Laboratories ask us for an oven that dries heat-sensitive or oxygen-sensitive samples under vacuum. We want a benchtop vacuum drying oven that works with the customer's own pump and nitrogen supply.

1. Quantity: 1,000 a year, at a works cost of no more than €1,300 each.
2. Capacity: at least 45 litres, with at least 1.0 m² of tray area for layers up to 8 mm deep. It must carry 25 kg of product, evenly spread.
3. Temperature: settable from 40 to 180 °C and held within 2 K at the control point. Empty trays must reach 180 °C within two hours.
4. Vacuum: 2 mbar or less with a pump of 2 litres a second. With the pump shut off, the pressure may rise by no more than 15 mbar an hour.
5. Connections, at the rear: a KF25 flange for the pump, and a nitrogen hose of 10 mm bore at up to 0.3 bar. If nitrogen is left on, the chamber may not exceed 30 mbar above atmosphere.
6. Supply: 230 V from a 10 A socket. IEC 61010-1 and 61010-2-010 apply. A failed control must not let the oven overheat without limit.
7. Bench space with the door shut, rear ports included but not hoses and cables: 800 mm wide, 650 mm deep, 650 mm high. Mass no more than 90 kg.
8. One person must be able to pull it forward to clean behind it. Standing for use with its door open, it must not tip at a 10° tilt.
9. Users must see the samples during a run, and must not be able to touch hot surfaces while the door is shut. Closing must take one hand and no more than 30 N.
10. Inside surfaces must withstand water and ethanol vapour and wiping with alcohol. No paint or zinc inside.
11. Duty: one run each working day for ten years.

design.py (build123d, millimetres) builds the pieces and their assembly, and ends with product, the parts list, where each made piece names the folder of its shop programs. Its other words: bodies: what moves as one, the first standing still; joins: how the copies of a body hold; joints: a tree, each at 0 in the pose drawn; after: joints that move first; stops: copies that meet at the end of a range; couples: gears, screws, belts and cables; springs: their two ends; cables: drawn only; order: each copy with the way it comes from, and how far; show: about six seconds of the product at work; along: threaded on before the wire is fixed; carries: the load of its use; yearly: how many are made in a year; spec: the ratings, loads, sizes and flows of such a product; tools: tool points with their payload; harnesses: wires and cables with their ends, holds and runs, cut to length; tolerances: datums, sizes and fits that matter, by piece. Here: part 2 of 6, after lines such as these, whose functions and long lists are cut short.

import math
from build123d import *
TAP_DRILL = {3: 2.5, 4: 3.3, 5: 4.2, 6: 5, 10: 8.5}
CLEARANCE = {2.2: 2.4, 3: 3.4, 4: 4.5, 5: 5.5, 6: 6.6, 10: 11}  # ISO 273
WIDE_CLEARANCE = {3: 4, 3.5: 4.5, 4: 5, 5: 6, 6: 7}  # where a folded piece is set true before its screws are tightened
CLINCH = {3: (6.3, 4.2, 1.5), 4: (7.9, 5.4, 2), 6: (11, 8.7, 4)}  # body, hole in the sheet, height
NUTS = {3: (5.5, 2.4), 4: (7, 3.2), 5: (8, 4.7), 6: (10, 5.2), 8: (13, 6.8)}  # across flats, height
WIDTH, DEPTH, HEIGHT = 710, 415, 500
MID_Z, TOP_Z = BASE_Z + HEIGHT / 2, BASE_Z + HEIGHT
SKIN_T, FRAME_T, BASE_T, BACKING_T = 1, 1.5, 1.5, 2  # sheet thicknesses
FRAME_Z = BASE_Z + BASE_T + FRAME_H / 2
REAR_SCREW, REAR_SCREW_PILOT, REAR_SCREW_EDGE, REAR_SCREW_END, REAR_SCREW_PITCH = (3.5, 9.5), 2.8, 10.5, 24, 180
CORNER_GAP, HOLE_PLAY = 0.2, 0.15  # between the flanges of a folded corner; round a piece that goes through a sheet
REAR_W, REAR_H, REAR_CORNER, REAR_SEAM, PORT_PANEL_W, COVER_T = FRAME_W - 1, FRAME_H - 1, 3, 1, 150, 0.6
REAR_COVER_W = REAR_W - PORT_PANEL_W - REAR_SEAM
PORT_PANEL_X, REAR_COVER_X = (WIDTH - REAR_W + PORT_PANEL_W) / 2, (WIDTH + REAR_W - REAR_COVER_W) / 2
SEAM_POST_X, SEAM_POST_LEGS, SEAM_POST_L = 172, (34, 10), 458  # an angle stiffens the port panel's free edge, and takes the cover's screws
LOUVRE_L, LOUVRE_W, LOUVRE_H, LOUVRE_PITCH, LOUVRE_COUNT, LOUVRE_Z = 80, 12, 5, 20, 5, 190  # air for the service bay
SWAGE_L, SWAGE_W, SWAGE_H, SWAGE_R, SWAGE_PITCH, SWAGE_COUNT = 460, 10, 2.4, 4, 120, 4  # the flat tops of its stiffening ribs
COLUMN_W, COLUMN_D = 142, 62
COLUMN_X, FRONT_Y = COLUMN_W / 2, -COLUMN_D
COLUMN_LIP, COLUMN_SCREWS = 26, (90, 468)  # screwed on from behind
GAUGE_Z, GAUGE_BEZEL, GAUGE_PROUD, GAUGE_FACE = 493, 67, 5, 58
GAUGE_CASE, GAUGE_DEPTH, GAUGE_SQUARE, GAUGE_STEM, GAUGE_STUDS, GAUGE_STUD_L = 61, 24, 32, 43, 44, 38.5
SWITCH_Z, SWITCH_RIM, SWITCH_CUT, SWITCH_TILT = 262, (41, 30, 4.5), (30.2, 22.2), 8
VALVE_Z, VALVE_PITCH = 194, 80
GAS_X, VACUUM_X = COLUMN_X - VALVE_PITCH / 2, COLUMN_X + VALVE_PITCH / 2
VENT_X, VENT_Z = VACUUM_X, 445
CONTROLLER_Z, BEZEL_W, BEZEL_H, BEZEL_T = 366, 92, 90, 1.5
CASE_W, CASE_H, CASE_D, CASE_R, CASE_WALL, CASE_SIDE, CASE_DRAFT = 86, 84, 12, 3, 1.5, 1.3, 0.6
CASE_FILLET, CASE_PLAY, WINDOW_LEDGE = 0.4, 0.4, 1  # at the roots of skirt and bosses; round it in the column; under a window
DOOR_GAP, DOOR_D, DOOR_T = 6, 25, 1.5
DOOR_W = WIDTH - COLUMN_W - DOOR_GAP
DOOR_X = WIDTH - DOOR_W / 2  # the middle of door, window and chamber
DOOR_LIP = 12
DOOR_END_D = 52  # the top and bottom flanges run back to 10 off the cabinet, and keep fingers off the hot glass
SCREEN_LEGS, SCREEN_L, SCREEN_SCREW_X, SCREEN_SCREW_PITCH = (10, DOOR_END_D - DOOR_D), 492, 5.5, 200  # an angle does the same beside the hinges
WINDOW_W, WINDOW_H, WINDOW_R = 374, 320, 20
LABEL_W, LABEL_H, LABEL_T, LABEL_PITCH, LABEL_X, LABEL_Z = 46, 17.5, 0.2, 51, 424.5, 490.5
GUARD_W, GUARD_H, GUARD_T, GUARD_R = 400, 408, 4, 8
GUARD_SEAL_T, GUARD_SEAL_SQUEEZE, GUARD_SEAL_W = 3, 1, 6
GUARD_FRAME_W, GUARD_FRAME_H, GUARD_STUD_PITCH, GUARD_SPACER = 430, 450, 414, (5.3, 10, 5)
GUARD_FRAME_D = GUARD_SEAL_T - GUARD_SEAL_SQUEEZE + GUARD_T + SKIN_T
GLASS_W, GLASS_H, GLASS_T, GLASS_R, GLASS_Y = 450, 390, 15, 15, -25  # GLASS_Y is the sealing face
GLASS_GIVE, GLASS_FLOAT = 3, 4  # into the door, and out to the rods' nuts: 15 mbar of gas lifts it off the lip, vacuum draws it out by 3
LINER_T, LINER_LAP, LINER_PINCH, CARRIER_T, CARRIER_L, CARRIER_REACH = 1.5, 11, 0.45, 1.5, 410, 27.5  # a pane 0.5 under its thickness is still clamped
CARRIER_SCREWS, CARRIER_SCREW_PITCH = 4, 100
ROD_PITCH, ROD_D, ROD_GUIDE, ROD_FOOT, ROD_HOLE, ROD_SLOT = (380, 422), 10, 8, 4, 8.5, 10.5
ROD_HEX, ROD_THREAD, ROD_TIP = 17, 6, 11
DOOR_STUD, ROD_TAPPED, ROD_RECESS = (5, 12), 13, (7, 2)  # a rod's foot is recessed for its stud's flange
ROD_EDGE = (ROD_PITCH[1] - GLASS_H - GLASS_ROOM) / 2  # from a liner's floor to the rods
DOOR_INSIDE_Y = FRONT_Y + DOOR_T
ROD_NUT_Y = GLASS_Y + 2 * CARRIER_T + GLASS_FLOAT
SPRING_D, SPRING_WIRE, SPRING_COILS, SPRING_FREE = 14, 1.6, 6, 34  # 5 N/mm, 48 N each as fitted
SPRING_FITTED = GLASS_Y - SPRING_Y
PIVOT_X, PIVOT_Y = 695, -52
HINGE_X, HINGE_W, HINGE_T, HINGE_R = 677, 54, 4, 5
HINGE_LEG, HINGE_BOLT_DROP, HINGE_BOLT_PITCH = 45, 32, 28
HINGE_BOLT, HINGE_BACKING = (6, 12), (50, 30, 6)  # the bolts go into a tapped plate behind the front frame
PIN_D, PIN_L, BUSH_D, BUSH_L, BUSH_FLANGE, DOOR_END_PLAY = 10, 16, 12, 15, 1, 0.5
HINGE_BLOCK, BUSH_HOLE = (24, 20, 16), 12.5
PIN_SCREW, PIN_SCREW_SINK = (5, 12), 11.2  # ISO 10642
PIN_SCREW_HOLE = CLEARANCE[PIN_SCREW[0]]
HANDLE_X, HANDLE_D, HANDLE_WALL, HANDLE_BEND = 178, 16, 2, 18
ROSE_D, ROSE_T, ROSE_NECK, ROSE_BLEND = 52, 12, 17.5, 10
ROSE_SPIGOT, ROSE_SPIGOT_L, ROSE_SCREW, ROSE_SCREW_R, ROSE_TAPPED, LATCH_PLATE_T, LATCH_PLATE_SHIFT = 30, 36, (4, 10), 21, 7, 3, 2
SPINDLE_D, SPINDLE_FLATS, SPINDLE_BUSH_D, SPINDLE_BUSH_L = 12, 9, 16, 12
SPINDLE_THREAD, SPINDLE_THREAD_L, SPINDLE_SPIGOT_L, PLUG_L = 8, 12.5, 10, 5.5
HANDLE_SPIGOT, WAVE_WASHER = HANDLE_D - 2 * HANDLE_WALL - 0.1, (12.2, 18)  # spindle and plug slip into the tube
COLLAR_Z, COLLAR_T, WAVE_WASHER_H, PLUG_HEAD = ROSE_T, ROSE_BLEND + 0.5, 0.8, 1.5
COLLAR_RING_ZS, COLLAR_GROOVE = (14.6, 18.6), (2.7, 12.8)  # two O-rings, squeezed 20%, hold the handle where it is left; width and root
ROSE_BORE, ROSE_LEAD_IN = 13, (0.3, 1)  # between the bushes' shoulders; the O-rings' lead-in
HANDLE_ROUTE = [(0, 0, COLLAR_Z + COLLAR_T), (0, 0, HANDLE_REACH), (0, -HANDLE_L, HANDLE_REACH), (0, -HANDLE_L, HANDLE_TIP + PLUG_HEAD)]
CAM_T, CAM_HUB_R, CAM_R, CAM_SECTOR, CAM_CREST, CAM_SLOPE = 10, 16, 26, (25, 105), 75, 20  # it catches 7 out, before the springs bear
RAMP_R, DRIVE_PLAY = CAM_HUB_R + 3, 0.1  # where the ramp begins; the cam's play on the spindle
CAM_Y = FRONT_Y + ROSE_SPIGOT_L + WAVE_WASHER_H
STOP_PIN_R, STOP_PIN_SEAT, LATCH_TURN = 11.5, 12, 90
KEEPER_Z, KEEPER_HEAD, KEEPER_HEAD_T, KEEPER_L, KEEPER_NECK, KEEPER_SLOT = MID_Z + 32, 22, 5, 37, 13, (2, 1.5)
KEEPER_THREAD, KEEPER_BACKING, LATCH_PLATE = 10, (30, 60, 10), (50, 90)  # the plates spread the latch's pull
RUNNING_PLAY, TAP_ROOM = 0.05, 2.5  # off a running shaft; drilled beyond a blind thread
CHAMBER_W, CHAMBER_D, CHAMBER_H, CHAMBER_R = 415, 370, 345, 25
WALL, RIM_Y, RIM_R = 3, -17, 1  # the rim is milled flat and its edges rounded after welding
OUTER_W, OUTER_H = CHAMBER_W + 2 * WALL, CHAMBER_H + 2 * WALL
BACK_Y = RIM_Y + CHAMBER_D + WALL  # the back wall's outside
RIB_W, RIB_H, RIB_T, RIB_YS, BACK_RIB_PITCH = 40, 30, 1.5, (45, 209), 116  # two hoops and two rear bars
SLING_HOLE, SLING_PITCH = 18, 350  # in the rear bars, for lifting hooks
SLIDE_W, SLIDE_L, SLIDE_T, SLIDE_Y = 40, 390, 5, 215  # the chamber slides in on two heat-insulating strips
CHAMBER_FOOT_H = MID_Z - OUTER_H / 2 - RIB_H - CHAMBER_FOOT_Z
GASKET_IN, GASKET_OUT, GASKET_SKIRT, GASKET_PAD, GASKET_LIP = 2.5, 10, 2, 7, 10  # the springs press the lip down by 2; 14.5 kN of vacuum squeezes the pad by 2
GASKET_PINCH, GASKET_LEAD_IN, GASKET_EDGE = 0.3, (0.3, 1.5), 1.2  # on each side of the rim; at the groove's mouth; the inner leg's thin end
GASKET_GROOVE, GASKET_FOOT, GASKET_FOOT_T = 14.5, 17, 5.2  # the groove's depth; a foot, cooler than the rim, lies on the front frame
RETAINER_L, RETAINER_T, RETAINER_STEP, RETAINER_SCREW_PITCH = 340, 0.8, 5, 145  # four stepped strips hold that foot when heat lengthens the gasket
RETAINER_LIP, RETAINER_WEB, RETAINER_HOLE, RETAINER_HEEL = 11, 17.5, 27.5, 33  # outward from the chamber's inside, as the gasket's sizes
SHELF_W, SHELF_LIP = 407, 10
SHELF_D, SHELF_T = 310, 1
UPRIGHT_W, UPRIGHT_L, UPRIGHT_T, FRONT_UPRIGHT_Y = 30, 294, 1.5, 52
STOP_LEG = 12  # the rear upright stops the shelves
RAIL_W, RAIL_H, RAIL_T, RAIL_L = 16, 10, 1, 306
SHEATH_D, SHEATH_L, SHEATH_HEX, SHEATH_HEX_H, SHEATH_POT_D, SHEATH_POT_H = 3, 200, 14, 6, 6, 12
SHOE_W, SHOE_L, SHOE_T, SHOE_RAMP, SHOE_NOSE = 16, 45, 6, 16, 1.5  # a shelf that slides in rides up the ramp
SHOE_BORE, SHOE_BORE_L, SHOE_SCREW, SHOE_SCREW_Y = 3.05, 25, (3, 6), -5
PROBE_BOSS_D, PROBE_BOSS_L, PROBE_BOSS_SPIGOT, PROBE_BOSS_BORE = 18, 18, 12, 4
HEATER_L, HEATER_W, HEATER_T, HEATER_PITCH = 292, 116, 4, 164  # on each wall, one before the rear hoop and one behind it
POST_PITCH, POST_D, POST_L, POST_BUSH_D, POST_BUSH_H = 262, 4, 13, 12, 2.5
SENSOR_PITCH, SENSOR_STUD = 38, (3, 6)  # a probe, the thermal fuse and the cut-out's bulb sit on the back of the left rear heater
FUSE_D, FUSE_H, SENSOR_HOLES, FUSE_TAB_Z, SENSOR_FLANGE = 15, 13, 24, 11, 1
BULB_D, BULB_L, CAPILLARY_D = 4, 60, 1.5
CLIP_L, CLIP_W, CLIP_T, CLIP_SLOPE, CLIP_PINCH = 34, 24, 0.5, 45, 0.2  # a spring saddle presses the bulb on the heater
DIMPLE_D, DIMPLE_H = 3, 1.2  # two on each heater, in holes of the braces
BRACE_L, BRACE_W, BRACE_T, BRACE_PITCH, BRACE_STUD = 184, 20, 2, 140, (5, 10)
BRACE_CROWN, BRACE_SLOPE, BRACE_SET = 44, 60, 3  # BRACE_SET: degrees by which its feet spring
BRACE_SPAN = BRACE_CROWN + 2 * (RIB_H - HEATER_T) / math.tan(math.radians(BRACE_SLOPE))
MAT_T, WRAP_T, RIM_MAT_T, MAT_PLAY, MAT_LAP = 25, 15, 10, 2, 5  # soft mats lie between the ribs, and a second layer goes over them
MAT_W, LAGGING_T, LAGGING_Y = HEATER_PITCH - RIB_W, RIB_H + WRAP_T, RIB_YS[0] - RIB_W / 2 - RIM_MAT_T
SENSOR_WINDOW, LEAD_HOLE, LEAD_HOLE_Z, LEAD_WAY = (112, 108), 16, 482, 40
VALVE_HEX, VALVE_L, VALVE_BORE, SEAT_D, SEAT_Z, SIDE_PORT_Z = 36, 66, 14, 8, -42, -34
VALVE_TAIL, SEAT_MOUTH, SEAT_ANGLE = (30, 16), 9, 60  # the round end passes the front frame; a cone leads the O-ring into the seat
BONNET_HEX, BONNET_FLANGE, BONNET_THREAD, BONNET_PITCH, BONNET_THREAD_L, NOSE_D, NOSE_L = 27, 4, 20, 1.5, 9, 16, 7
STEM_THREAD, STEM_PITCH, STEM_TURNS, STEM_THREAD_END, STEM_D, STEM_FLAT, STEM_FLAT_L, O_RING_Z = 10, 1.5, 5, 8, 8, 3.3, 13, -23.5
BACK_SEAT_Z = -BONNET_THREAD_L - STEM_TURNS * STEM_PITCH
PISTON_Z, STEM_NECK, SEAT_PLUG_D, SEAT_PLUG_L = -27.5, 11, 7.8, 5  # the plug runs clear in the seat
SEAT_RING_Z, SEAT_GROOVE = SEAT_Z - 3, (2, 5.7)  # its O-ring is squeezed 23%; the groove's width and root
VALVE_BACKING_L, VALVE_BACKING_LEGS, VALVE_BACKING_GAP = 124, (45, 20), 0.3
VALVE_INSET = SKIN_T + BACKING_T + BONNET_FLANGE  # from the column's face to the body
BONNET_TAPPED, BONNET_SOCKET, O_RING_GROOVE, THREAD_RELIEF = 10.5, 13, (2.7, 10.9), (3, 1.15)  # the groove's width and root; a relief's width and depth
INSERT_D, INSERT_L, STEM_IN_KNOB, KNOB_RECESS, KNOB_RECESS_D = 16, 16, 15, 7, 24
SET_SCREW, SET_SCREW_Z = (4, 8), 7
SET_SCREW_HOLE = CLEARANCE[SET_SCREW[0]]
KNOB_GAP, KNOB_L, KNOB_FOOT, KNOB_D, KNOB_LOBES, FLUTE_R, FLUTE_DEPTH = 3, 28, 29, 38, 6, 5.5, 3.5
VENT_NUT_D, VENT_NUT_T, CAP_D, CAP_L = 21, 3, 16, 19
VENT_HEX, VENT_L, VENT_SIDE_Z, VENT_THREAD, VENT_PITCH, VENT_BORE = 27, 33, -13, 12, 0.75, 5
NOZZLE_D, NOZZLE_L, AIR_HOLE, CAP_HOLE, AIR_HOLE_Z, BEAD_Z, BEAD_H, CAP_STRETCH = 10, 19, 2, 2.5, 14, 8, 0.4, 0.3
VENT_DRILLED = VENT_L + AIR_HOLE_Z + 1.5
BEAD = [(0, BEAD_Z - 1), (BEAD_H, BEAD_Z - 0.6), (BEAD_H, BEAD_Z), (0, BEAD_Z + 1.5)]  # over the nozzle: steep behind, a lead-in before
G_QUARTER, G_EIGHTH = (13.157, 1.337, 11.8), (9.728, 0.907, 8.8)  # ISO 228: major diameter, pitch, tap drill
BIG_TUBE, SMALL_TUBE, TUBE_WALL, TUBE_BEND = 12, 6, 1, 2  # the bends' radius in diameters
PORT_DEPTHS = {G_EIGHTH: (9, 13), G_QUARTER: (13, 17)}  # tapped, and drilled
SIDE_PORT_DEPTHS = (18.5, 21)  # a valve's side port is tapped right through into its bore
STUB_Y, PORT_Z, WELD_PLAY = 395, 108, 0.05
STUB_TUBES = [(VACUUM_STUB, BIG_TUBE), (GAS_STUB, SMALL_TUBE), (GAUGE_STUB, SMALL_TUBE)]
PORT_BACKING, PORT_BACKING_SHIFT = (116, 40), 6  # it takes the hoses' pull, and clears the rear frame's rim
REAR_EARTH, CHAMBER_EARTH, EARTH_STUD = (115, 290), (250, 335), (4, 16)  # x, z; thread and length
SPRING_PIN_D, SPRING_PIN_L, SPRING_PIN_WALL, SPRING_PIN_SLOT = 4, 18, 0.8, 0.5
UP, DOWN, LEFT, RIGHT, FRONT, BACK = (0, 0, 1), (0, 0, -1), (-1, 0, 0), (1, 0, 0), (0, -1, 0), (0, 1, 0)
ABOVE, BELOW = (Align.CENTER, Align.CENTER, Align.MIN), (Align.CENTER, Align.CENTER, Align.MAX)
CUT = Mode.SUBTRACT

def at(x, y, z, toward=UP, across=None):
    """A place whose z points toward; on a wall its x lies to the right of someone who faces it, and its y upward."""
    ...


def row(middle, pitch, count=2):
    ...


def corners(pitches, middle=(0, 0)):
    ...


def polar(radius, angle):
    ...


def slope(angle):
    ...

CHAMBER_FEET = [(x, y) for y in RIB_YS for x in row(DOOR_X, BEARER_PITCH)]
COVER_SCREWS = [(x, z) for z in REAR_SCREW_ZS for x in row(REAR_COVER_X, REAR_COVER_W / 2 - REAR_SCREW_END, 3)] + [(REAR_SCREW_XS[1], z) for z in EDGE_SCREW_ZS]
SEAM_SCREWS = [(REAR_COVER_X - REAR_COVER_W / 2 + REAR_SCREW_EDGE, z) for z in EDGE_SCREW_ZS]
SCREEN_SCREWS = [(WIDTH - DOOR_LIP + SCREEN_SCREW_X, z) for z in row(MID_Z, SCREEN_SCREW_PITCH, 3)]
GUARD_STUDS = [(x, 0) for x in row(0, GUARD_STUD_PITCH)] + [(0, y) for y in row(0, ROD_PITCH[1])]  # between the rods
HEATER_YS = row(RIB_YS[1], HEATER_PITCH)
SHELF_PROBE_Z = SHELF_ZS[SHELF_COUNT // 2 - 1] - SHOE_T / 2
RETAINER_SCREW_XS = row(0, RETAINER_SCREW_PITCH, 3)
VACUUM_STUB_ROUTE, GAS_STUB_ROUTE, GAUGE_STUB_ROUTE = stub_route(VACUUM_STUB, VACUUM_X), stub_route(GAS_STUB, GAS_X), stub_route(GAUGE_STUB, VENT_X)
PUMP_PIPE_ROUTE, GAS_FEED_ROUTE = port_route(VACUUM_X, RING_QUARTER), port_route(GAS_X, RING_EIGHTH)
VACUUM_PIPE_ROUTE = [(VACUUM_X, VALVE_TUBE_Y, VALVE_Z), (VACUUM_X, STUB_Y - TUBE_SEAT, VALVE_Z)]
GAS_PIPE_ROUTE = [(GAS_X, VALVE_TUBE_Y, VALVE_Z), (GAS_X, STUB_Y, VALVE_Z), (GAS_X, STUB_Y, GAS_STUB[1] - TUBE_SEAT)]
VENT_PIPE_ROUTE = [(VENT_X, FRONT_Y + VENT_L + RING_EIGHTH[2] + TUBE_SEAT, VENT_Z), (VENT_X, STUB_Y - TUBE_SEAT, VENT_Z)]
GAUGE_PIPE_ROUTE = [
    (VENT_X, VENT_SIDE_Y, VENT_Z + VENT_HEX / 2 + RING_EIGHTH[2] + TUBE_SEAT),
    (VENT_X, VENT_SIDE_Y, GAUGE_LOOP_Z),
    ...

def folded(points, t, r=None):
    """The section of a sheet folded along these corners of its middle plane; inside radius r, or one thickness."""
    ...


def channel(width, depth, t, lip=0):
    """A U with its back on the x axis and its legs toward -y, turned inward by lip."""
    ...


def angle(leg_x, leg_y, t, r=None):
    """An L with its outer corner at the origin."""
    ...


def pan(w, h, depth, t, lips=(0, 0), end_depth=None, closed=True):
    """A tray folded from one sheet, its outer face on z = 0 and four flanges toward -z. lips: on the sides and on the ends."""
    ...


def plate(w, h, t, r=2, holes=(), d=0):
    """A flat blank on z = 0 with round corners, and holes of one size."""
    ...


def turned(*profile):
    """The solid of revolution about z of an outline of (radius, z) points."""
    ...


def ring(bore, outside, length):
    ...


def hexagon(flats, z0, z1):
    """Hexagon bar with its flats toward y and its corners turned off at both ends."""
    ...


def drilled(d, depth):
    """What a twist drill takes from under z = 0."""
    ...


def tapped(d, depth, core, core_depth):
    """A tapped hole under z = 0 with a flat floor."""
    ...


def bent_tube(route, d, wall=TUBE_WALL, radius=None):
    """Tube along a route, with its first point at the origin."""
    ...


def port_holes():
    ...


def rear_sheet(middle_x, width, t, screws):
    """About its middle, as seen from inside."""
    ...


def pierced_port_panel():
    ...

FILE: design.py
def make_port_panel():
    with BuildPart() as louvre:  # open downward
        with BuildSketch(Plane.YZ):
            Polygon((LOUVRE_W / 2, 0), (-LOUVRE_W / 2, 0), (-LOUVRE_W / 2, -LOUVRE_H), align=None)
        extrude(amount=LOUVRE_L / 2, both=True)
        with BuildSketch(Plane.XZ):
            Trapezoid(LOUVRE_L, LOUVRE_H, 45, rotation=180, align=(Align.CENTER, Align.MIN))
        extrude(amount=LOUVRE_W / 2, both=True, mode=Mode.INTERSECT)
    with BuildPart() as panel:
        add(pierced_port_panel())
        for z, mode in ((0, Mode.ADD), (SKIN_T, CUT)):
            with Locations((COLUMN_X - PORT_PANEL_X, LOUVRE_Z - FRAME_Z, z)), GridLocations(0, LOUVRE_PITCH, 1, LOUVRE_COUNT):
                add(louvre.part, mode=mode)
    return panel.part


def make_seam_post():
    with BuildPart() as post:
        extrude(angle(*SEAM_POST_LEGS, FRAME_T), SEAM_POST_L / 2, both=True)
        with Locations([at(SEAM_POST_X - x, 0, z - FRAME_Z, FRONT) for x, z in SEAM_SCREWS]):
            Hole(REAR_SCREW_PILOT / 2, FRAME_T)
    return post.part


def pierced_rear_cover():
    return rear_sheet(REAR_COVER_X, REAR_COVER_W, COVER_T, COVER_SCREWS + SEAM_SCREWS)


def make_rear_cover():
    with BuildPart() as swage:
        with BuildSketch():
            RectangleRounded(SWAGE_L + 2 * SWAGE_H, SWAGE_W + 2 * SWAGE_H, SWAGE_R + SWAGE_H)
        extrude(amount=-SWAGE_H, taper=45)
    with BuildPart() as cover:
        add(pierced_rear_cover())
        for z, mode in ((0, Mode.ADD), (COVER_T, CUT)):
            with Locations((0, 0, z)), GridLocations(0, SWAGE_PITCH, 1, SWAGE_COUNT):
                add(swage.part, mode=mode)
    return cover.part


def make_port_backing():
    with BuildPart() as backing:
        with Locations((PORT_BACKING_SHIFT, 0)):
            add(plate(*PORT_BACKING, BACKING_T))
        extrude(port_holes(), BACKING_T, mode=CUT)
    return backing.part


def make_valve_backing():  # its flange lies over the valve bodies' flats, and keeps them from turning
    with BuildPart() as backing:
        extrude(Plane(at(0, VALVE_HEX / 2 + VALVE_BACKING_GAP + BACKING_T, 0, RIGHT, FRONT)) * angle(*VALVE_BACKING_LEGS, BACKING_T), VALVE_BACKING_L / 2, both=True)
        with GridLocations(VALVE_PITCH, 0, 2, 1):
            Hole(NOSE_D / 2 + HOLE_PLAY, BACKING_T)
    return backing.part


def make_column():
    with BuildPart() as column:
        add(pan(COLUMN_W, HEIGHT, COLUMN_D, SKIN_T, lips=(0, COLUMN_LIP)))
        with BuildSketch() as cut_outs, Locations((-COLUMN_X, -MID_Z)):
            with Locations((COLUMN_X, GAUGE_Z)):
                Circle(GAUGE_CASE / 2 + 0.5)
            with Locations((VENT_X, VENT_Z)):
                Circle(VENT_THREAD / 2 + HOLE_PLAY)
            with Locations((COLUMN_X, CONTROLLER_Z)):
                RectangleRounded(CASE_W + 2 * CASE_PLAY, CASE_H + 2 * CASE_PLAY, 1)
            with Locations((COLUMN_X, SWITCH_Z)):
                Rectangle(*SWITCH_CUT)
            with Locations((GAS_X, VALVE_Z), (VACUUM_X, VALVE_Z)):
                Circle(NOSE_D / 2 + HOLE_PLAY)
        extrude(cut_outs.sketch, -SKIN_T, mode=CUT)
        with Locations([(x, y, -COLUMN_D) for x, y in corners(COLUMN_SCREWS)]):
            Cylinder(CLINCH[4][1] / 2, SKIN_T, align=ABOVE, mode=CUT)
    return column.part


# Chamber


def rolled_wrap(stock=0):
    """One sheet folded round, with its seam in the middle of the roof; the finished rim lies on z = 0."""
    with BuildPart() as wrap:
        with BuildSketch(Plane.XY.offset(stock)):
            RectangleRounded(OUTER_W, OUTER_H, CHAMBER_R + WALL)
            RectangleRounded(CHAMBER_W, CHAMBER_H, CHAMBER_R, mode=CUT)
        extrude(amount=-CHAMBER_D - stock)
    return wrap.part


def make_chamber_wrap():
    with BuildPart() as wrap:
        add(rolled_wrap())
        fillet(wrap.edges().group_by(Axis.Z)[-1], RIM_R)
    return wrap.part


def make_chamber_back():
    with BuildPart() as back:
        add(plate(OUTER_W, OUTER_H, WALL, CHAMBER_R + WALL))
        with BuildSketch(), Locations((-DOOR_X, -MID_Z)):
            for place, d in STUB_TUBES:
                with Locations(place):
                    Circle(d / 2 + WELD_PLAY)
            with Locations((DOOR_X, SHELF_PROBE_Z)):
                Circle(PROBE_BOSS_SPIGOT / 2 + WELD_PLAY)
        extrude(amount=WALL, mode=CUT)
    return back.part


def rib(length, width=RIB_W, height=RIB_H):
    with BuildPart() as bar:
        extrude(Plane.YZ * channel(width, height, RIB_T), length / 2, both=True)
    return bar.part


def hoop_rib(wall_l):
    """Mitred, with legs that follow the chamber's corner to the mitre, so that a hoop is deepest where it is bent most.
    Its holes take the braces' studs in the rear hoop, and vent the front one."""
    corner, bend, depth = wall_l / 2 + RIB_H, 2 * RIB_T, RIB_H + CHAMBER_R
    with BuildPart() as bar:
        add(rib(2 * (corner - bend), height=depth))
        with BuildSketch(Plane.XZ):
            Polygon((corner, 0), (corner - depth, -depth), (corner, -depth), align=None)
            mirror(about=Plane.YZ)
            with Locations((0, -RIB_H - wall_l / 2)):
                RectangleRounded(wall_l, wall_l, CHAMBER_R + WALL)
        extrude(amount=RIB_W, both=True, mode=CUT)
        Box(2 * (corner - RIB_T), RIB_W - 2 * bend, RIB_T, align=BELOW)  # the backs meet edge to edge
        with GridLocations(BRACE_PITCH, 0, 2, 1):
            Hole(BRACE_STUD[0] / 2, RIB_T)
    return bar.part


def make_long_rib():
    return hoop_rib(OUTER_W)


def make_side_rib():
    return hoop_rib(OUTER_H)


def make_back_rib():
    with BuildPart() as bar:
        add(rib(CHAMBER_W))
        with GridLocations(SLING_PITCH, 0, 2, 1):
            Hole(SLING_HOLE / 2, RIB_T)
    return bar.part


def make_chamber_foot():
    """Its bends lead it along the slide strip."""
    with BuildPart() as foot:
        add(rib(SLIDE_W, RIB_W - 4 * RIB_T, CHAMBER_FOOT_H))
        Hole(CLINCH[6][1] / 2, RIB_T)
    return foot.part


def make_vacuum_stub():
    return bent_tube(VACUUM_STUB_ROUTE, BIG_TUBE)


def make_gas_stub():
    return bent_tube(GAS_STUB_ROUTE, SMALL_TUBE)


def make_gauge_stub():
    return bent_tube(GAUGE_STUB_ROUTE, SMALL_TUBE)


def make_probe_boss():
    """Welded into the back wall from inside; its shoulder, on z = 0, sets the probe square."""
    with BuildPart() as boss:
        Cylinder(PROBE_BOSS_D / 2, PROBE_BOSS_L, align=ABOVE)
        Cylinder(PROBE_BOSS_SPIGOT / 2, WALL, align=BELOW)
        Hole(PROBE_BOSS_BORE / 2)
        with Locations((0, 0, PROBE_BOSS_L)):
            add(port_hole(G_EIGHTH), mode=CUT)
    return boss.part


def shoe_section():
    top = SHOE_T / 2
    return [(0, -top), (0, top), (SHOE_RAMP - SHOE_L, top), (-SHOE_L, SHOE_NOSE - top), (-SHOE_L, -top)]


def make_probe_shoe():
    """The origin is the mouth of the sheath's bore."""
    with BuildPart() as shoe:
        with BuildSketch(Plane.YZ):
            Polygon(*shoe_section(), align=None)
        extrude(amount=SHOE_W / 2, both=True)
        with Locations(at(0, 0, 0, BACK)):
            add(drilled(SHOE_BORE, SHOE_BORE_L), mode=CUT)
        with Locations(at(0, SHOE_SCREW_Y, 0, RIGHT)):
            Cylinder(SHOE_SCREW[0] / 2, SHOE_W, mode=CUT)
    return shoe.part


def make_door_gasket():
    """Its groove grips the rim and follows its round edges; the inner leg tapers, so that shelves ride over it. The retainers hold its foot.
    The lip seals under the springs alone; under vacuum the glass comes down on the pad."""
    root, lip_root, instep = -GASKET_GROOVE, WALL + GASKET_IN, RIM_Y + GASKET_FOOT_T
    (inner, outer), flare, grip = row(WALL / 2, WALL - 2 * GASKET_PINCH), GASKET_LEAD_IN[0], root + GASKET_LEAD_IN[1]
    with BuildPart() as gasket:
        with BuildSketch(mode=Mode.PRIVATE) as mouth:
            RectangleRounded(CHAMBER_W, CHAMBER_H, CHAMBER_R)
        with BuildSketch(Plane(at(CHAMBER_W / 2, 0, 0, FRONT))) as section:
            Polygon(
                (-GASKET_IN, 0), (-GASKET_EDGE, root), (-flare, root), (inner, grip), (inner, 0), (outer, 0), (outer, grip), (WALL + flare, root), (GASKET_OUT, root),
                (GASKET_OUT + 1, RIM_Y), (GASKET_FOOT, RIM_Y), (GASKET_FOOT, instep), (GASKET_OUT, instep),
                (GASKET_OUT, GASKET_SKIRT), (lip_root, GASKET_SKIRT + 1), (lip_root, GASKET_PAD - 1.5), (GASKET_OUT, GASKET_LIP - 1),
                (GASKET_OUT - 0.5, GASKET_LIP), (WALL + 1, GASKET_PAD), (1.5 - GASKET_IN, GASKET_PAD), (-GASKET_IN, GASKET_PAD - 1.5),
                align=None,
            )
            fillet(section.vertices().sort_by_distance((WALL / 2, 0))[:2], RIM_R)
        sweep(path=mouth.wire())
    return gasket.part


def make_gasket_retainer():
    """Along x; y outward from the chamber's inside, z forward from the front frame."""
    heel, lip = RETAINER_T / 2, RETAINER_STEP + RETAINER_T / 2
    with BuildPart() as retainer:
        extrude(Plane.YZ * folded([(RETAINER_LIP, lip), (RETAINER_WEB, lip), (RETAINER_WEB + RETAINER_STEP, heel), (RETAINER_HEEL, heel)], RETAINER_T), RETAINER_L / 2, both=True)
        with Locations([(x, RETAINER_HOLE) for x in RETAINER_SCREW_XS]):
            Hole(WIDE_CLEARANCE[REAR_SCREW[0]] / 2)
    return retainer.part


def make_front_upright():
    return plate(UPRIGHT_W, UPRIGHT_L, UPRIGHT_T)


def make_rear_upright():
    with BuildPart() as upright:
        extrude(angle(UPRIGHT_W, STOP_LEG, UPRIGHT_T), UPRIGHT_L / 2, both=True)
    return upright.part


def make_shelf_rail():
    with BuildPart() as rail:
        extrude(angle(RAIL_W, RAIL_H, RAIL_T), RAIL_L / 2, both=True)
    return rail.part


def make_shelf():
    return pan(SHELF_D, SHELF_W, SHELF_LIP, SHELF_T)


# Heaters and insulation


def make_heater_brace():
    """Straddles the rear hoop; its sprung feet press a heater on the wall at each side. The wall is z = 0."""
    foot, crown = HEATER_T + BRACE_T / 2, RIB_H + BRACE_T / 2
    half = [(BRACE_CROWN / 2, crown), (BRACE_SPAN / 2, foot), (BRACE_L / 2, foot)]
    with BuildPart() as brace:
        extrude(Plane.YZ * folded([(-y, z) for y, z in reversed(half)] + half, BRACE_T), BRACE_W / 2, both=True)
        Hole(CLEARANCE[BRACE_STUD[0]] / 2)
        with GridLocations(0, HEATER_PITCH, 1, 2):
            Hole(DIMPLE_D / 2 + DIMPLE_H + 0.3)
    return brace.part


def make_bulb_clip():
    """Drawn free, a little lower than the bulb, which is pushed under it from behind. The heater's back is z = 0."""
    foot = CLIP_T / 2
    peak = BULB_D / 2 - CLIP_PINCH + (BULB_D + CLIP_T) / 2 / math.cos(math.radians(CLIP_SLOPE))
    half = [((peak - foot) / slope(CLIP_SLOPE), foot), (CLIP_L / 2, foot)]
    with BuildPart() as clip:
        extrude(Plane.XZ * folded([*[(-x, z) for x, z in reversed(half)], (0, peak), *half], CLIP_T, BULB_D / 2), CLIP_W / 2, both=True)
        with GridLocations(SENSOR_HOLES, 0, 2, 1):
            Hole(WIDE_CLEARANCE[SENSOR_STUD[0]] / 2)
    return clip.part


def wall_mat(length):
    """It lies on a heater, notched for the braces and clear of the terminals and their leads."""
    with BuildPart() as mat:
        with BuildSketch():
            Rectangle(length, MAT_W)
            with GridLocations(length, 0, 2, 1):
                SlotCenterToCenter(length - POST_PITCH, LEAD_HOLE, mode=CUT)
            with Locations([(x, -HEATER_PITCH / 2) for x in row(0, BRACE_PITCH)]):
                RectangleRounded(BRACE_W + 2 * MAT_PLAY, BRACE_SPAN, MAT_PLAY, mode=CUT)
        extrude(amount=MAT_T)
    return mat.part


def make_long_insulation():
    return wall_mat(OUTER_W + 2 * RIB_H)


def make_side_insulation():
    return wall_mat(OUTER_H + 2 * (RIB_H - MAT_T))


def make_windowed_insulation():
    with BuildPart() as mat:
        add(make_side_insulation())
        with BuildSketch(), Locations((0, MAT_W / 2)):
            RectangleRounded(SENSOR_WINDOW[0], 2 * SENSOR_WINDOW[1], SENSOR_PITCH)
        extrude(amount=MAT_T, mode=CUT)
    return mat.part


def lagged_outline(from_wall):
    with BuildSketch() as outline:
        RectangleRounded(OUTER_W + 2 * from_wall, OUTER_H + 2 * from_wall, WRAP_T + from_wall - RIB_H)
    return outline.sketch


def make_rim_insulation():
    with BuildPart() as mat:
        with BuildSketch():
            add(lagged_outline(RIB_H))
            RectangleRounded(OUTER_W, OUTER_H, CHAMBER_R + WALL, mode=CUT)
        extrude(amount=RIM_MAT_T)
    return mat.part


def make_insulation_wrap():
    """One strip round mats and hoops, its foil outward; z is the oven's y, and +x its left."""
    with BuildPart() as wrap:
        with BuildSketch(Plane.XY.offset(LAGGING_Y)):
            add(lagged_outline(LAGGING_T))
            add(lagged_outline(RIB_H), mode=CUT)
        extrude(amount=BACK_Y - LAGGING_Y)
        with BuildSketch(Plane.XZ), Locations([(DOOR_X - x, y) for x, y in CHAMBER_FEET]):
            RectangleRounded(SLIDE_W + 2 * MAT_PLAY, RIB_W, MAT_PLAY)
        extrude(amount=OUTER_H, mode=CUT)
        for plane in (Plane.XZ, Plane.YZ):
            with BuildSketch(plane), Locations([(x, RIB_YS[1]) for x in row(0, BRACE_PITCH)]):
                Circle(NUTS[BRACE_STUD[0]][0] / 2 + MAT_PLAY)
            extrude(amount=OUTER_W, both=True, mode=CUT)
        with Locations([at(0, LEAD_HOLE_Z - MID_Z, y, RIGHT) for y in HEATER_YS]):
            Cylinder(LEAD_HOLE / 2, OUTER_W, align=ABOVE, mode=CUT)
    return wrap.part


def back_mat(t):
    """Slit for the pipes and the shelf probe's cable, which run out to the left; that is +x."""
    with BuildPart() as mat:
        with BuildSketch():
            add(lagged_outline(RIB_H + MAT_LAP))
            with Locations((0, SHELF_PROBE_Z - MID_Z)):
                Circle((PROBE_BOSS_D + MAT_PLAY) / 2, mode=CUT)
            for (x, z), d in [*STUB_TUBES, ((DOOR_X, SHELF_PROBE_Z), SHEATH_POT_D)]:
                with Locations((DOOR_X - x + OUTER_W / 2, z - MID_Z)):
                    SlotCenterToCenter(OUTER_W, d + MAT_PLAY, mode=CUT)
        extrude(amount=t)
    return mat.part


def make_outer_back_insulation():
    return back_mat(WRAP_T)


def make_inner_back_insulation():
    """It hangs on the rear ribs."""
    earth = Vector(DOOR_X - CHAMBER_EARTH[0], CHAMBER_EARTH[1] - MID_Z)
    with BuildPart() as mat:
        add(back_mat(MAT_T))
        with BuildSketch():
            with GridLocations(0, BACK_RIB_PITCH, 1, 2):
                RectangleRounded(CHAMBER_W + MAT_PLAY, RIB_W, MAT_PLAY / 2)
            with Locations(earth + (OUTER_W / 2, 0)):
                SlotCenterToCenter(OUTER_W, LEAD_HOLE)
            with Locations((OUTER_W / 2, earth.Y + LEAD_HOLE / 2)):
                Rectangle(LAGGING_T, LEAD_WAY, align=(Align.MIN, Align.MAX))  # packed with its offcut once the leads lie in it
            with Locations(((OUTER_W + MAT_T) / 2, 0)):
                Rectangle(LAGGING_T, SENSOR_PITCH + LEAD_HOLE / 2, align=Align.MIN)  # for the capillary
        extrude(amount=MAT_T, mode=CUT)
    return mat.part


# Door


def rose_screws():
    return [polar(ROSE_SCREW_R, turn) for turn in (0, 120, 240)]


def rose_holes():
    with BuildSketch() as holes:
        Circle(ROSE_SPIGOT / 2 + HOLE_PLAY)
        with Locations(*rose_screws()):
            Circle(CLEARANCE[ROSE_SCREW[0]] / 2)
    return holes.sketch


def make_door_pan():
    with BuildPart() as door:
        add(pan(DOOR_W, HEIGHT, DOOR_D, DOOR_T, lips=(DOOR_LIP, 0), end_depth=DOOR_END_D))
        with BuildSketch():
            RectangleRounded(WINDOW_W, WINDOW_H, WINDOW_R)
            with Locations((HANDLE_X - DOOR_X, 0)):
                add(rose_holes())
        extrude(amount=-DOOR_T, mode=CUT)
        with Locations(at(PIVOT_X - DOOR_X, 0, FRONT_Y - PIVOT_Y, FRONT)):
            Cylinder(BUSH_HOLE / 2, HEIGHT, mode=CUT)
        with Locations([at(x - DOOR_X, z - MID_Z, -DOOR_D, DOWN) for x, z in SCREEN_SCREWS]):
            Hole(REAR_SCREW_PILOT / 2, DOOR_T)
    return door.part


def make_hinge_screen():
    """Its outer corner lies on the inner edge of the door's right lip."""
    with BuildPart() as screen:
        extrude(angle(*SCREEN_LEGS, SKIN_T), SCREEN_L / 2, both=True)
        with Locations([at(SCREEN_SCREW_X, 0, z - MID_Z, FRONT) for _, z in SCREEN_SCREWS]):
            Hole(WIDE_CLEARANCE[REAR_SCREW[0]] / 2, SKIN_T)
    return screen.part


def make_hinge_block():
    with BuildPart() as block:
        with Locations((0, DOOR_INSIDE_Y - PIVOT_Y)):
            Box(*HINGE_BLOCK, align=(Align.CENTER, Align.MIN, Align.CENTER))
        chamfer(block.edges().filter_by(Axis.X).group_by(Axis.Y)[0], DOOR_T)  # clears the door's bend
        Hole(BUSH_D / 2)
    return block.part


def make_latch_plate():
    with BuildPart() as backing:
        add(plate(*LATCH_PLATE, LATCH_PLATE_T, 3))
        with Locations((-LATCH_PLATE_SHIFT, 0)):
            add(extrude(rose_holes(), LATCH_PLATE_T, mode=Mode.PRIVATE), mode=CUT)
    return backing.part


def make_warning_label():
    return plate(LABEL_W, LABEL_H, LABEL_T, 1)


def make_guard_seal():
    with BuildPart() as seal:
        with BuildSketch():
            RectangleRounded(WINDOW_W + 2 * GUARD_SEAL_W, WINDOW_H + 2 * GUARD_SEAL_W, WINDOW_R + GUARD_SEAL_W)
            RectangleRounded(WINDOW_W, WINDOW_H, WINDOW_R, mode=CUT)
        extrude(amount=GUARD_SEAL_T)
    return seal.part


def make_guard_pane():
    return plate(GUARD_W, GUARD_H, GUARD_T, GUARD_R)


def make_guard_frame():
    with BuildPart() as frame:
        add(pan(GUARD_FRAME_W, GUARD_FRAME_H, GUARD_FRAME_D, SKIN_T, closed=False))
        with BuildSketch():
            RectangleRounded(WINDOW_W + GUARD_SEAL_W, WINDOW_H + GUARD_SEAL_W, WINDOW_R + GUARD_SEAL_W / 2)
            with Locations(*corners(ROD_PITCH)):
                Circle(ROD_D / 2 + 0.5)
            with Locations(*GUARD_STUDS):
                Circle(WIDE_CLEARANCE[DOOR_STUD[0]] / 2)
        extrude(amount=-SKIN_T, mode=CUT)
    return frame.part


def make_glass_rod():
    """Screws onto a stud of the door, holds the guard frame under its hexagon, and guides spring and carrier."""
    shoulder, stop, screw = GLASS_Y - GLASS_GIVE - DOOR_INSIDE_Y, ROD_NUT_Y - DOOR_INSIDE_Y, ROD_THREAD / 2
    with BuildPart() as rod:
        add(turned(
            (0, 0), (ROD_D / 2, 0), (ROD_D / 2, shoulder), (ROD_GUIDE / 2, shoulder), (ROD_GUIDE / 2, stop),
            (screw, stop), (screw, stop + ROD_TIP - 0.6), (screw - 0.6, stop + ROD_TIP), (0, stop + ROD_TIP),
        ))
        add(hexagon(ROD_HEX, GUARD_FRAME_D, GUARD_FRAME_D + ROD_FOOT))
        with Locations(at(0, 0, 0, DOWN)):
            add(drilled(TAP_DRILL[DOOR_STUD[0]], ROD_TAPPED + TAP_ROOM), mode=CUT)
            CounterBoreHole(DOOR_STUD[0] / 2, ROD_RECESS[0] / 2, ROD_RECESS[1], ROD_TAPPED)
    return rod.part


def make_glass_spring():  # a coil spring, drawn as the room it takes
    return ring(SPRING_D - 2 * SPRING_WIRE, SPRING_D, SPRING_FITTED)


def make_sealing_glass():
    return plate(GLASS_W, GLASS_H, GLASS_T, GLASS_R)


def make_glass_liner():
    """Along x; y outward from the glass's edge, z from its sealing face toward the chamber."""
    with BuildPart() as liner:
        with BuildSketch(Plane.YZ), Locations((-LINER_LAP, -GLASS_T / 2)):
            Rectangle(LINER_LAP + LINER_T, GLASS_T + 2 * LINER_T, align=(Align.MIN, Align.CENTER))
            Rectangle(LINER_LAP, GLASS_T - 2 * LINER_PINCH, align=(Align.MIN, Align.CENTER), mode=CUT)
        extrude(amount=CARRIER_L / 2, both=True)
    return liner.part


def carrier_holes(screw_hole):
    with BuildSketch() as holes, Locations((0, ROD_EDGE)):
        with Locations((-ROD_PITCH[0] / 2, 0)):
            Circle(ROD_HOLE / 2)
        with Locations((ROD_PITCH[0] / 2, 0)):
            SlotOverall(ROD_SLOT, ROD_HOLE)  # takes up the studs' pitch
        with GridLocations(CARRIER_SCREW_PITCH, 0, CARRIER_SCREWS, 1):
            Circle(screw_hole / 2)
    return holes.sketch


def make_glass_carrier():
    web, front = LINER_T + CARRIER_T / 2, -GLASS_T - LINER_T - CARRIER_T / 2
    with BuildPart() as carrier:
        extrude(Plane.YZ * folded([(-LINER_LAP, front), (web, front), (web, CARRIER_T / 2), (CARRIER_REACH, CARRIER_T / 2)], CARRIER_T), CARRIER_L / 2, both=True)
        extrude(carrier_holes(CLINCH[4][1]), CARRIER_T, mode=CUT)
    return carrier.part


def make_glass_strip():
    with BuildPart() as strip:
        with Locations((0, (CARRIER_REACH - LINER_LAP) / 2)):
            add(plate(CARRIER_L, CARRIER_REACH + LINER_LAP, CARRIER_T))
        extrude(carrier_holes(CLEARANCE[4]), CARRIER_T, mode=CUT)
    return strip.part

def make_lower_hinge():
    """The origin lies on the outer corner of the bend."""
    with BuildPart() as hinge:
        extrude(Plane(at(0, 0, 0, LEFT)) * angle(COLUMN_D, HINGE_LEG, HINGE_T, HINGE_R), HINGE_W / 2, both=True)
        fillet(hinge.edges().filter_by(Axis.Z).group_by(Axis.Y)[0], 2)
        with Locations(at(PIVOT_X - HINGE_X, PIVOT_Y, 0, DOWN)):
            CounterSinkHole(PIN_SCREW_HOLE / 2, PIN_SCREW_SINK / 2, HINGE_T, 90)
        with Locations([at(x, 0, HINGE_BOLT_DROP, BACK) for x in row(0, HINGE_BOLT_PITCH)]):
            Hole(WIDE_CLEARANCE[HINGE_BOLT[0]] / 2, HINGE_T)
    return hinge.part


def make_upper_hinge():
    with BuildPart() as hinge:
        add(make_lower_hinge())
        mirror(about=Plane.XY, mode=Mode.REPLACE)
    return hinge.part


def make_hinge_pin():
    r, bore = (PIN_D - RUNNING_PLAY) / 2, PIN_SCREW[0] / 2
    return turned((bore, 0), (r, 0), (r, PIN_L - 1), (r - 0.6, PIN_L), (bore, PIN_L))


# Handle and latch


def make_handle():
    return bent_tube(HANDLE_ROUTE, HANDLE_D, HANDLE_WALL, HANDLE_BEND)


def make_handle_plug():
    r, spigot = HANDLE_D / 2, HANDLE_SPIGOT / 2
    return turned((0, 0), (r, 0), (r, PLUG_HEAD), (spigot, PLUG_HEAD), (spigot, PLUG_L - 0.5), (spigot - 0.5, PLUG_L), (0, PLUG_L))


def make_handle_rose():
    """The door's face is z = 0."""
    top, seat = ROSE_T + ROSE_BLEND, SPINDLE_BUSH_D / 2
    with BuildPart() as rose:
        Cylinder(ROSE_D / 2, ROSE_T, align=ABOVE)
        Cylinder(ROSE_SPIGOT / 2, ROSE_SPIGOT_L, align=BELOW)
        ends = rose.edges().filter_by(GeomType.CIRCLE).sort_by(Axis.Z)
        chamfer([ends[0], ends[-1]], 0.6)
        with BuildSketch(Plane.XZ), Locations((ROSE_NECK / 2 + ROSE_BLEND, ROSE_T + ROSE_BLEND)):  # its face sweeps up into the handle
            Rectangle(ROSE_NECK / 2 + ROSE_BLEND, ROSE_BLEND, align=Align.MAX)
            Circle(ROSE_BLEND, mode=CUT)
        revolve(axis=Axis.Z)
        with Locations((0, 0, top)):
            CounterBoreHole(ROSE_BORE / 2, seat, ROSE_BLEND + SPINDLE_BUSH_L)
            Cone(seat, seat + ROSE_LEAD_IN[0], ROSE_LEAD_IN[1], align=BELOW, mode=CUT)
        with Locations(at(0, 0, -ROSE_SPIGOT_L, DOWN)):
            Hole(seat, SPINDLE_BUSH_L)
        with Locations([at(x, y, 0, DOWN) for x, y in rose_screws()]):
            add(drilled(TAP_DRILL[ROSE_SCREW[0]], ROSE_TAPPED + TAP_ROOM), mode=CUT)
            Cylinder(ROSE_SCREW[0] / 2, ROSE_TAPPED, align=BELOW, mode=CUT)
        with Locations(at(0, -STOP_PIN_R, -ROSE_SPIGOT_L, DOWN)):
            add(drilled(SPRING_PIN_D, STOP_PIN_SEAT), mode=CUT)
    return rose.part


def make_latch_spindle():
    r, screw, collar, spigot = (SPINDLE_D - RUNNING_PLAY) / 2, SPINDLE_THREAD / 2, SPINDLE_BUSH_D / 2 - 0.1, HANDLE_SPIGOT / 2
    seat, top = FRONT_Y - CAM_Y, COLLAR_Z + COLLAR_T
    shoulder, end = seat - CAM_T + 0.3, top + SPINDLE_SPIGOT_L  # the shoulder lies inside the cam, so that the nut clamps it
    tip = shoulder - SPINDLE_THREAD_L
    with BuildPart() as spindle:
        add(turned(
            (0, tip), (screw - 0.8, tip), (screw, tip + 0.8), (screw, shoulder), (r, shoulder), (r, COLLAR_Z), (collar, COLLAR_Z),
            (collar, top), (spigot, top), (spigot, end - 0.5), (spigot - 0.5, end), (0, end),
        ))
        with Locations([(0, 0, z - COLLAR_GROOVE[0] / 2) for z in COLLAR_RING_ZS]):
            add(ring(COLLAR_GROOVE[1], SPINDLE_BUSH_D, COLLAR_GROOVE[0]), mode=CUT)
        with Locations([(x, 0, seat) for x in row(0, SPINDLE_FLATS + 4)]):
            Box(4, SPINDLE_D, CAM_T, align=BELOW, mode=CUT)  # two flats drive the cam
    return spindle.part


def make_latch_cam():
    """The face that bears behind the keeper's head is z = 0; it falls away from the crest as a ramp."""
    with BuildPart() as cam:
        with BuildSketch(mode=Mode.PRIVATE) as drive:
            Circle((SPINDLE_D + DRIVE_PLAY) / 2)
            Rectangle(SPINDLE_FLATS + DRIVE_PLAY, 2 * SPINDLE_D, mode=Mode.INTERSECT)
        with BuildSketch() as outline:
            Polygon((0, 0), *[polar(2 * CAM_R, turn) for turn in CAM_SECTOR], align=None)
            Circle(CAM_R, mode=Mode.INTERSECT)
            Circle(CAM_HUB_R)
            fillet(outline.vertices().filter_by(lambda corner: corner.Y > 1), 2.5)
            add(drive.sketch, mode=CUT)
            SlotArc(Edge.make_circle(STOP_PIN_R, start_angle=270 - LATCH_TURN, end_angle=270), SPRING_PIN_D + 0.3, mode=CUT)
        extrude(amount=-CAM_T)
        with Locations(Rot(0, 0, CAM_CREST) * Rot(CAM_SLOPE, 0, 0)):
            add(ring(2 * RAMP_R, 3 * CAM_R, CAM_T), mode=CUT)
    return cam.part


def make_latch_keeper():
    """The head's underside is z = 0; its threaded shank sets the door's pressure."""
    r, stem, top = KEEPER_HEAD / 2, KEEPER_THREAD / 2, KEEPER_HEAD_T
    with BuildPart() as keeper:
        add(turned((0, -KEEPER_L), (stem - 1, -KEEPER_L), (stem, 1 - KEEPER_L), (stem, 0), (r - 0.8, 0), (r, 0.8), (r, top - 1), (r - 1, top), (0, top)))
        with Locations((0, 0, top)):
            Box(KEEPER_HEAD, *KEEPER_SLOT, align=BELOW, mode=CUT)
    return keeper.part


# Valves, vent, pipes and ports


def port_hole(thread, depths=None):
    """A parallel pipe thread under z = 0; its fitting seals on a copper ring."""
    depth, core_depth = depths or PORT_DEPTHS[thread]
    return tapped(thread[0], depth, thread[2], core_depth)


def make_valve_body():
    bore, tail_z = VALVE_BORE / 2, VALVE_TAIL[1] - VALVE_L
    with BuildPart() as body:
        add(hexagon(VALVE_HEX, tail_z, 0))
        with Locations((0, 0, tail_z)):
            Cylinder(VALVE_TAIL[0] / 2, VALVE_TAIL[1], align=BELOW)
        chamfer(body.edges().sort_by(Axis.Z)[0], 0.5)
        Hole(SEAT_D / 2)
        with Locations((0, 0, SEAT_Z)):
            Cone(0, SEAT_MOUTH / 2, SEAT_MOUTH / 2 / slope(SEAT_ANGLE / 2), align=BELOW, mode=CUT)
        add(tapped(BONNET_THREAD, BONNET_TAPPED, BONNET_THREAD - BONNET_PITCH, BONNET_SOCKET), mode=CUT)
        add(turned((0, -BONNET_SOCKET), (0, SEAT_Z), (bore, SEAT_Z), (bore, -BONNET_SOCKET - 1.5), (bore + 0.6, -BONNET_SOCKET)), mode=CUT)  # with a lead-in for the O-ring
        with Locations(at(0, 0, -VALVE_L, DOWN)):
            add(port_hole(G_QUARTER), mode=CUT)
        with Locations(at(0, -VALVE_HEX / 2, SIDE_PORT_Z, FRONT)):
            add(port_hole(G_QUARTER, SIDE_PORT_DEPTHS), mode=CUT)
    return body.part


def make_valve_bonnet():
    with BuildPart() as bonnet:
        Cylinder(BONNET_THREAD / 2, BONNET_THREAD_L, align=BELOW)
        Cylinder(NOSE_D / 2, VALVE_INSET + NOSE_L, align=ABOVE)
        ends = bonnet.edges().filter_by(GeomType.CIRCLE).sort_by(Axis.Z)
        chamfer([ends[0], ends[-1]], 1)
        with Locations((0, 0, -THREAD_RELIEF[0])):
            add(ring(BONNET_THREAD - 2 * THREAD_RELIEF[1], BONNET_HEX, THREAD_RELIEF[0]), mode=CUT)
        add(hexagon(BONNET_HEX, 0, BONNET_FLANGE))
        Hole(STEM_THREAD / 2)
    return bonnet.part


def make_valve_stem():
    """Drawn shut: the plug's O-ring seals in the reamed seat, and the greased shoulder is only a stop. Fully open, the piston meets the bonnet."""
    plug, neck, piston, screw, shank = SEAT_PLUG_D / 2, STEM_NECK / 2, VALVE_BORE / 2 - RUNNING_PLAY, STEM_THREAD / 2, (STEM_D - RUNNING_PLAY) / 2
    tip, end = SEAT_Z - SEAT_PLUG_L, VALVE_INSET + KNOB_GAP + KNOB_RECESS + STEM_IN_KNOB
    with BuildPart() as stem:
        add(turned(
            (0, tip), (plug - 0.3, tip), (plug, tip + 0.3), (plug, SEAT_Z), (neck, SEAT_Z),
            (neck, PISTON_Z), (piston - 0.5, PISTON_Z), (piston, PISTON_Z + 1), (piston, BACK_SEAT_Z),
            (screw, BACK_SEAT_Z), (screw, STEM_THREAD_END), (shank, STEM_THREAD_END + 1), (shank, end - 0.5), (shank - 0.5, end), (0, end),
        ))
        for z, (width, root) in ((O_RING_Z, O_RING_GROOVE), (SEAT_RING_Z, SEAT_GROOVE)):
            with Locations((0, 0, z - width / 2)):
                add(ring(root, VALVE_BORE, width), mode=CUT)
        with Locations((0, 0, BACK_SEAT_Z)):
            add(ring(STEM_THREAD - 2 * THREAD_RELIEF[1], VALVE_BORE, THREAD_RELIEF[0]), mode=CUT)
        with Locations((0, -STEM_FLAT - 1, end)):
            Box(STEM_D, 2, STEM_FLAT_L, align=BELOW, mode=CUT)
    return stem.part


def make_valve_knob():
    with BuildPart() as knob:
        Cone(KNOB_FOOT / 2, KNOB_D / 2, KNOB_L, align=ABOVE)
        fillet(knob.edges().filter_by(GeomType.CIRCLE), 1)
        with PolarLocations(KNOB_D / 2 + FLUTE_R - FLUTE_DEPTH, KNOB_LOBES, 30):
            Cone(FLUTE_R + KNOB_L * slope(1), FLUTE_R, KNOB_L, align=ABOVE, mode=CUT)
        Cone(KNOB_RECESS_D / 2, KNOB_RECESS_D / 2 - 0.3, KNOB_RECESS, align=ABOVE, mode=CUT)  # hides the panel nut
        Cylinder(INSERT_D / 2, KNOB_RECESS + INSERT_L, align=ABOVE, mode=CUT)
        with Locations(at(0, 0, KNOB_RECESS + SET_SCREW_Z, FRONT)):
            Cylinder(SET_SCREW_HOLE / 2, KNOB_D, align=ABOVE, mode=CUT)  # for the set screw
    return knob.part


def make_knob_insert():  # knurled, and drawn smooth
    with BuildPart() as insert:
        Cylinder(INSERT_D / 2, INSERT_L, align=ABOVE)
        Hole(STEM_D / 2)
        with Locations(at(0, 0, SET_SCREW_Z, FRONT)):
            Cylinder(SET_SCREW[0] / 2, INSERT_D, align=ABOVE, mode=CUT)
    return insert.part


def make_vent_body():
    """The column's face is z = 0. The rear port comes from the chamber, the upper one leads on to the gauge."""
    r, thread = NOZZLE_D / 2, VENT_THREAD / 2
    with BuildPart() as body:
        add(hexagon(VENT_HEX, -VENT_L, -SKIN_T))
        add(turned(
            (0, -SKIN_T), (thread, -SKIN_T), (thread, VENT_NUT_T - 0.3), (thread - 0.3, VENT_NUT_T), (r, VENT_NUT_T),
            *[(r + rise, z) for rise, z in BEAD], (r, NOZZLE_L - 1.5), (r - 0.8, NOZZLE_L), (0, NOZZLE_L),
        ))
        with Locations(at(0, 0, -VENT_L, DOWN)):
            add(drilled(VENT_BORE, VENT_DRILLED), mode=CUT)
        with Locations(at(0, 0, -VENT_L, DOWN), at(0, VENT_HEX / 2, VENT_SIDE_Z, BACK)):
            add(port_hole(G_EIGHTH), mode=CUT)
        with Locations(at(0, 0, AIR_HOLE_Z, BACK)):
            Cylinder(AIR_HOLE / 2, NOZZLE_D, align=ABOVE, mode=CUT)
    return body.part


def make_vent_nut():  # finely knurled, and drawn smooth
    r = VENT_NUT_D / 2
    return turned((VENT_THREAD / 2, 0), (r, 0), (r, VENT_NUT_T - 0.8), (r - 0.8, VENT_NUT_T), (VENT_THREAD / 2, VENT_NUT_T))


def make_vent_cap():
    """Greased, and stretched over the nozzle. Half a turn brings its hole over the nozzle's, and lets air in."""
    mouth, end, r = VENT_NUT_T + 0.3, VENT_NUT_T + CAP_L, NOZZLE_D / 2 - CAP_STRETCH
    with BuildPart() as cap:
        add(turned((r, mouth), (CAP_D / 2, mouth), (CAP_D / 2, end), (0, end), (0, NOZZLE_L), (r, NOZZLE_L), *[(r + rise, z) for rise, z in reversed(BEAD)]))
        fillet(cap.edges().filter_by(GeomType.CIRCLE).sort_by(Axis.Z)[-1], 0.8)
        with Locations(at(0, 0, AIR_HOLE_Z, FRONT)):
            Cylinder(CAP_HOLE / 2, CAP_D, align=ABOVE, mode=CUT)
    return cap.part


def make_vacuum_pipe():
    return bent_tube(VACUUM_PIPE_ROUTE, BIG_TUBE)


def make_pump_pipe():
    return bent_tube(PUMP_PIPE_ROUTE, BIG_TUBE)


def make_gas_pipe():
    return bent_tube(GAS_PIPE_ROUTE, SMALL_TUBE)


def make_gas_feed_pipe():
    return bent_tube(GAS_FEED_ROUTE, SMALL_TUBE)


def make_vent_pipe():
    return bent_tube(VENT_PIPE_ROUTE, SMALL_TUBE)


def make_gauge_pipe():
    return bent_tube(GAUGE_PIPE_ROUTE, SMALL_TUBE)
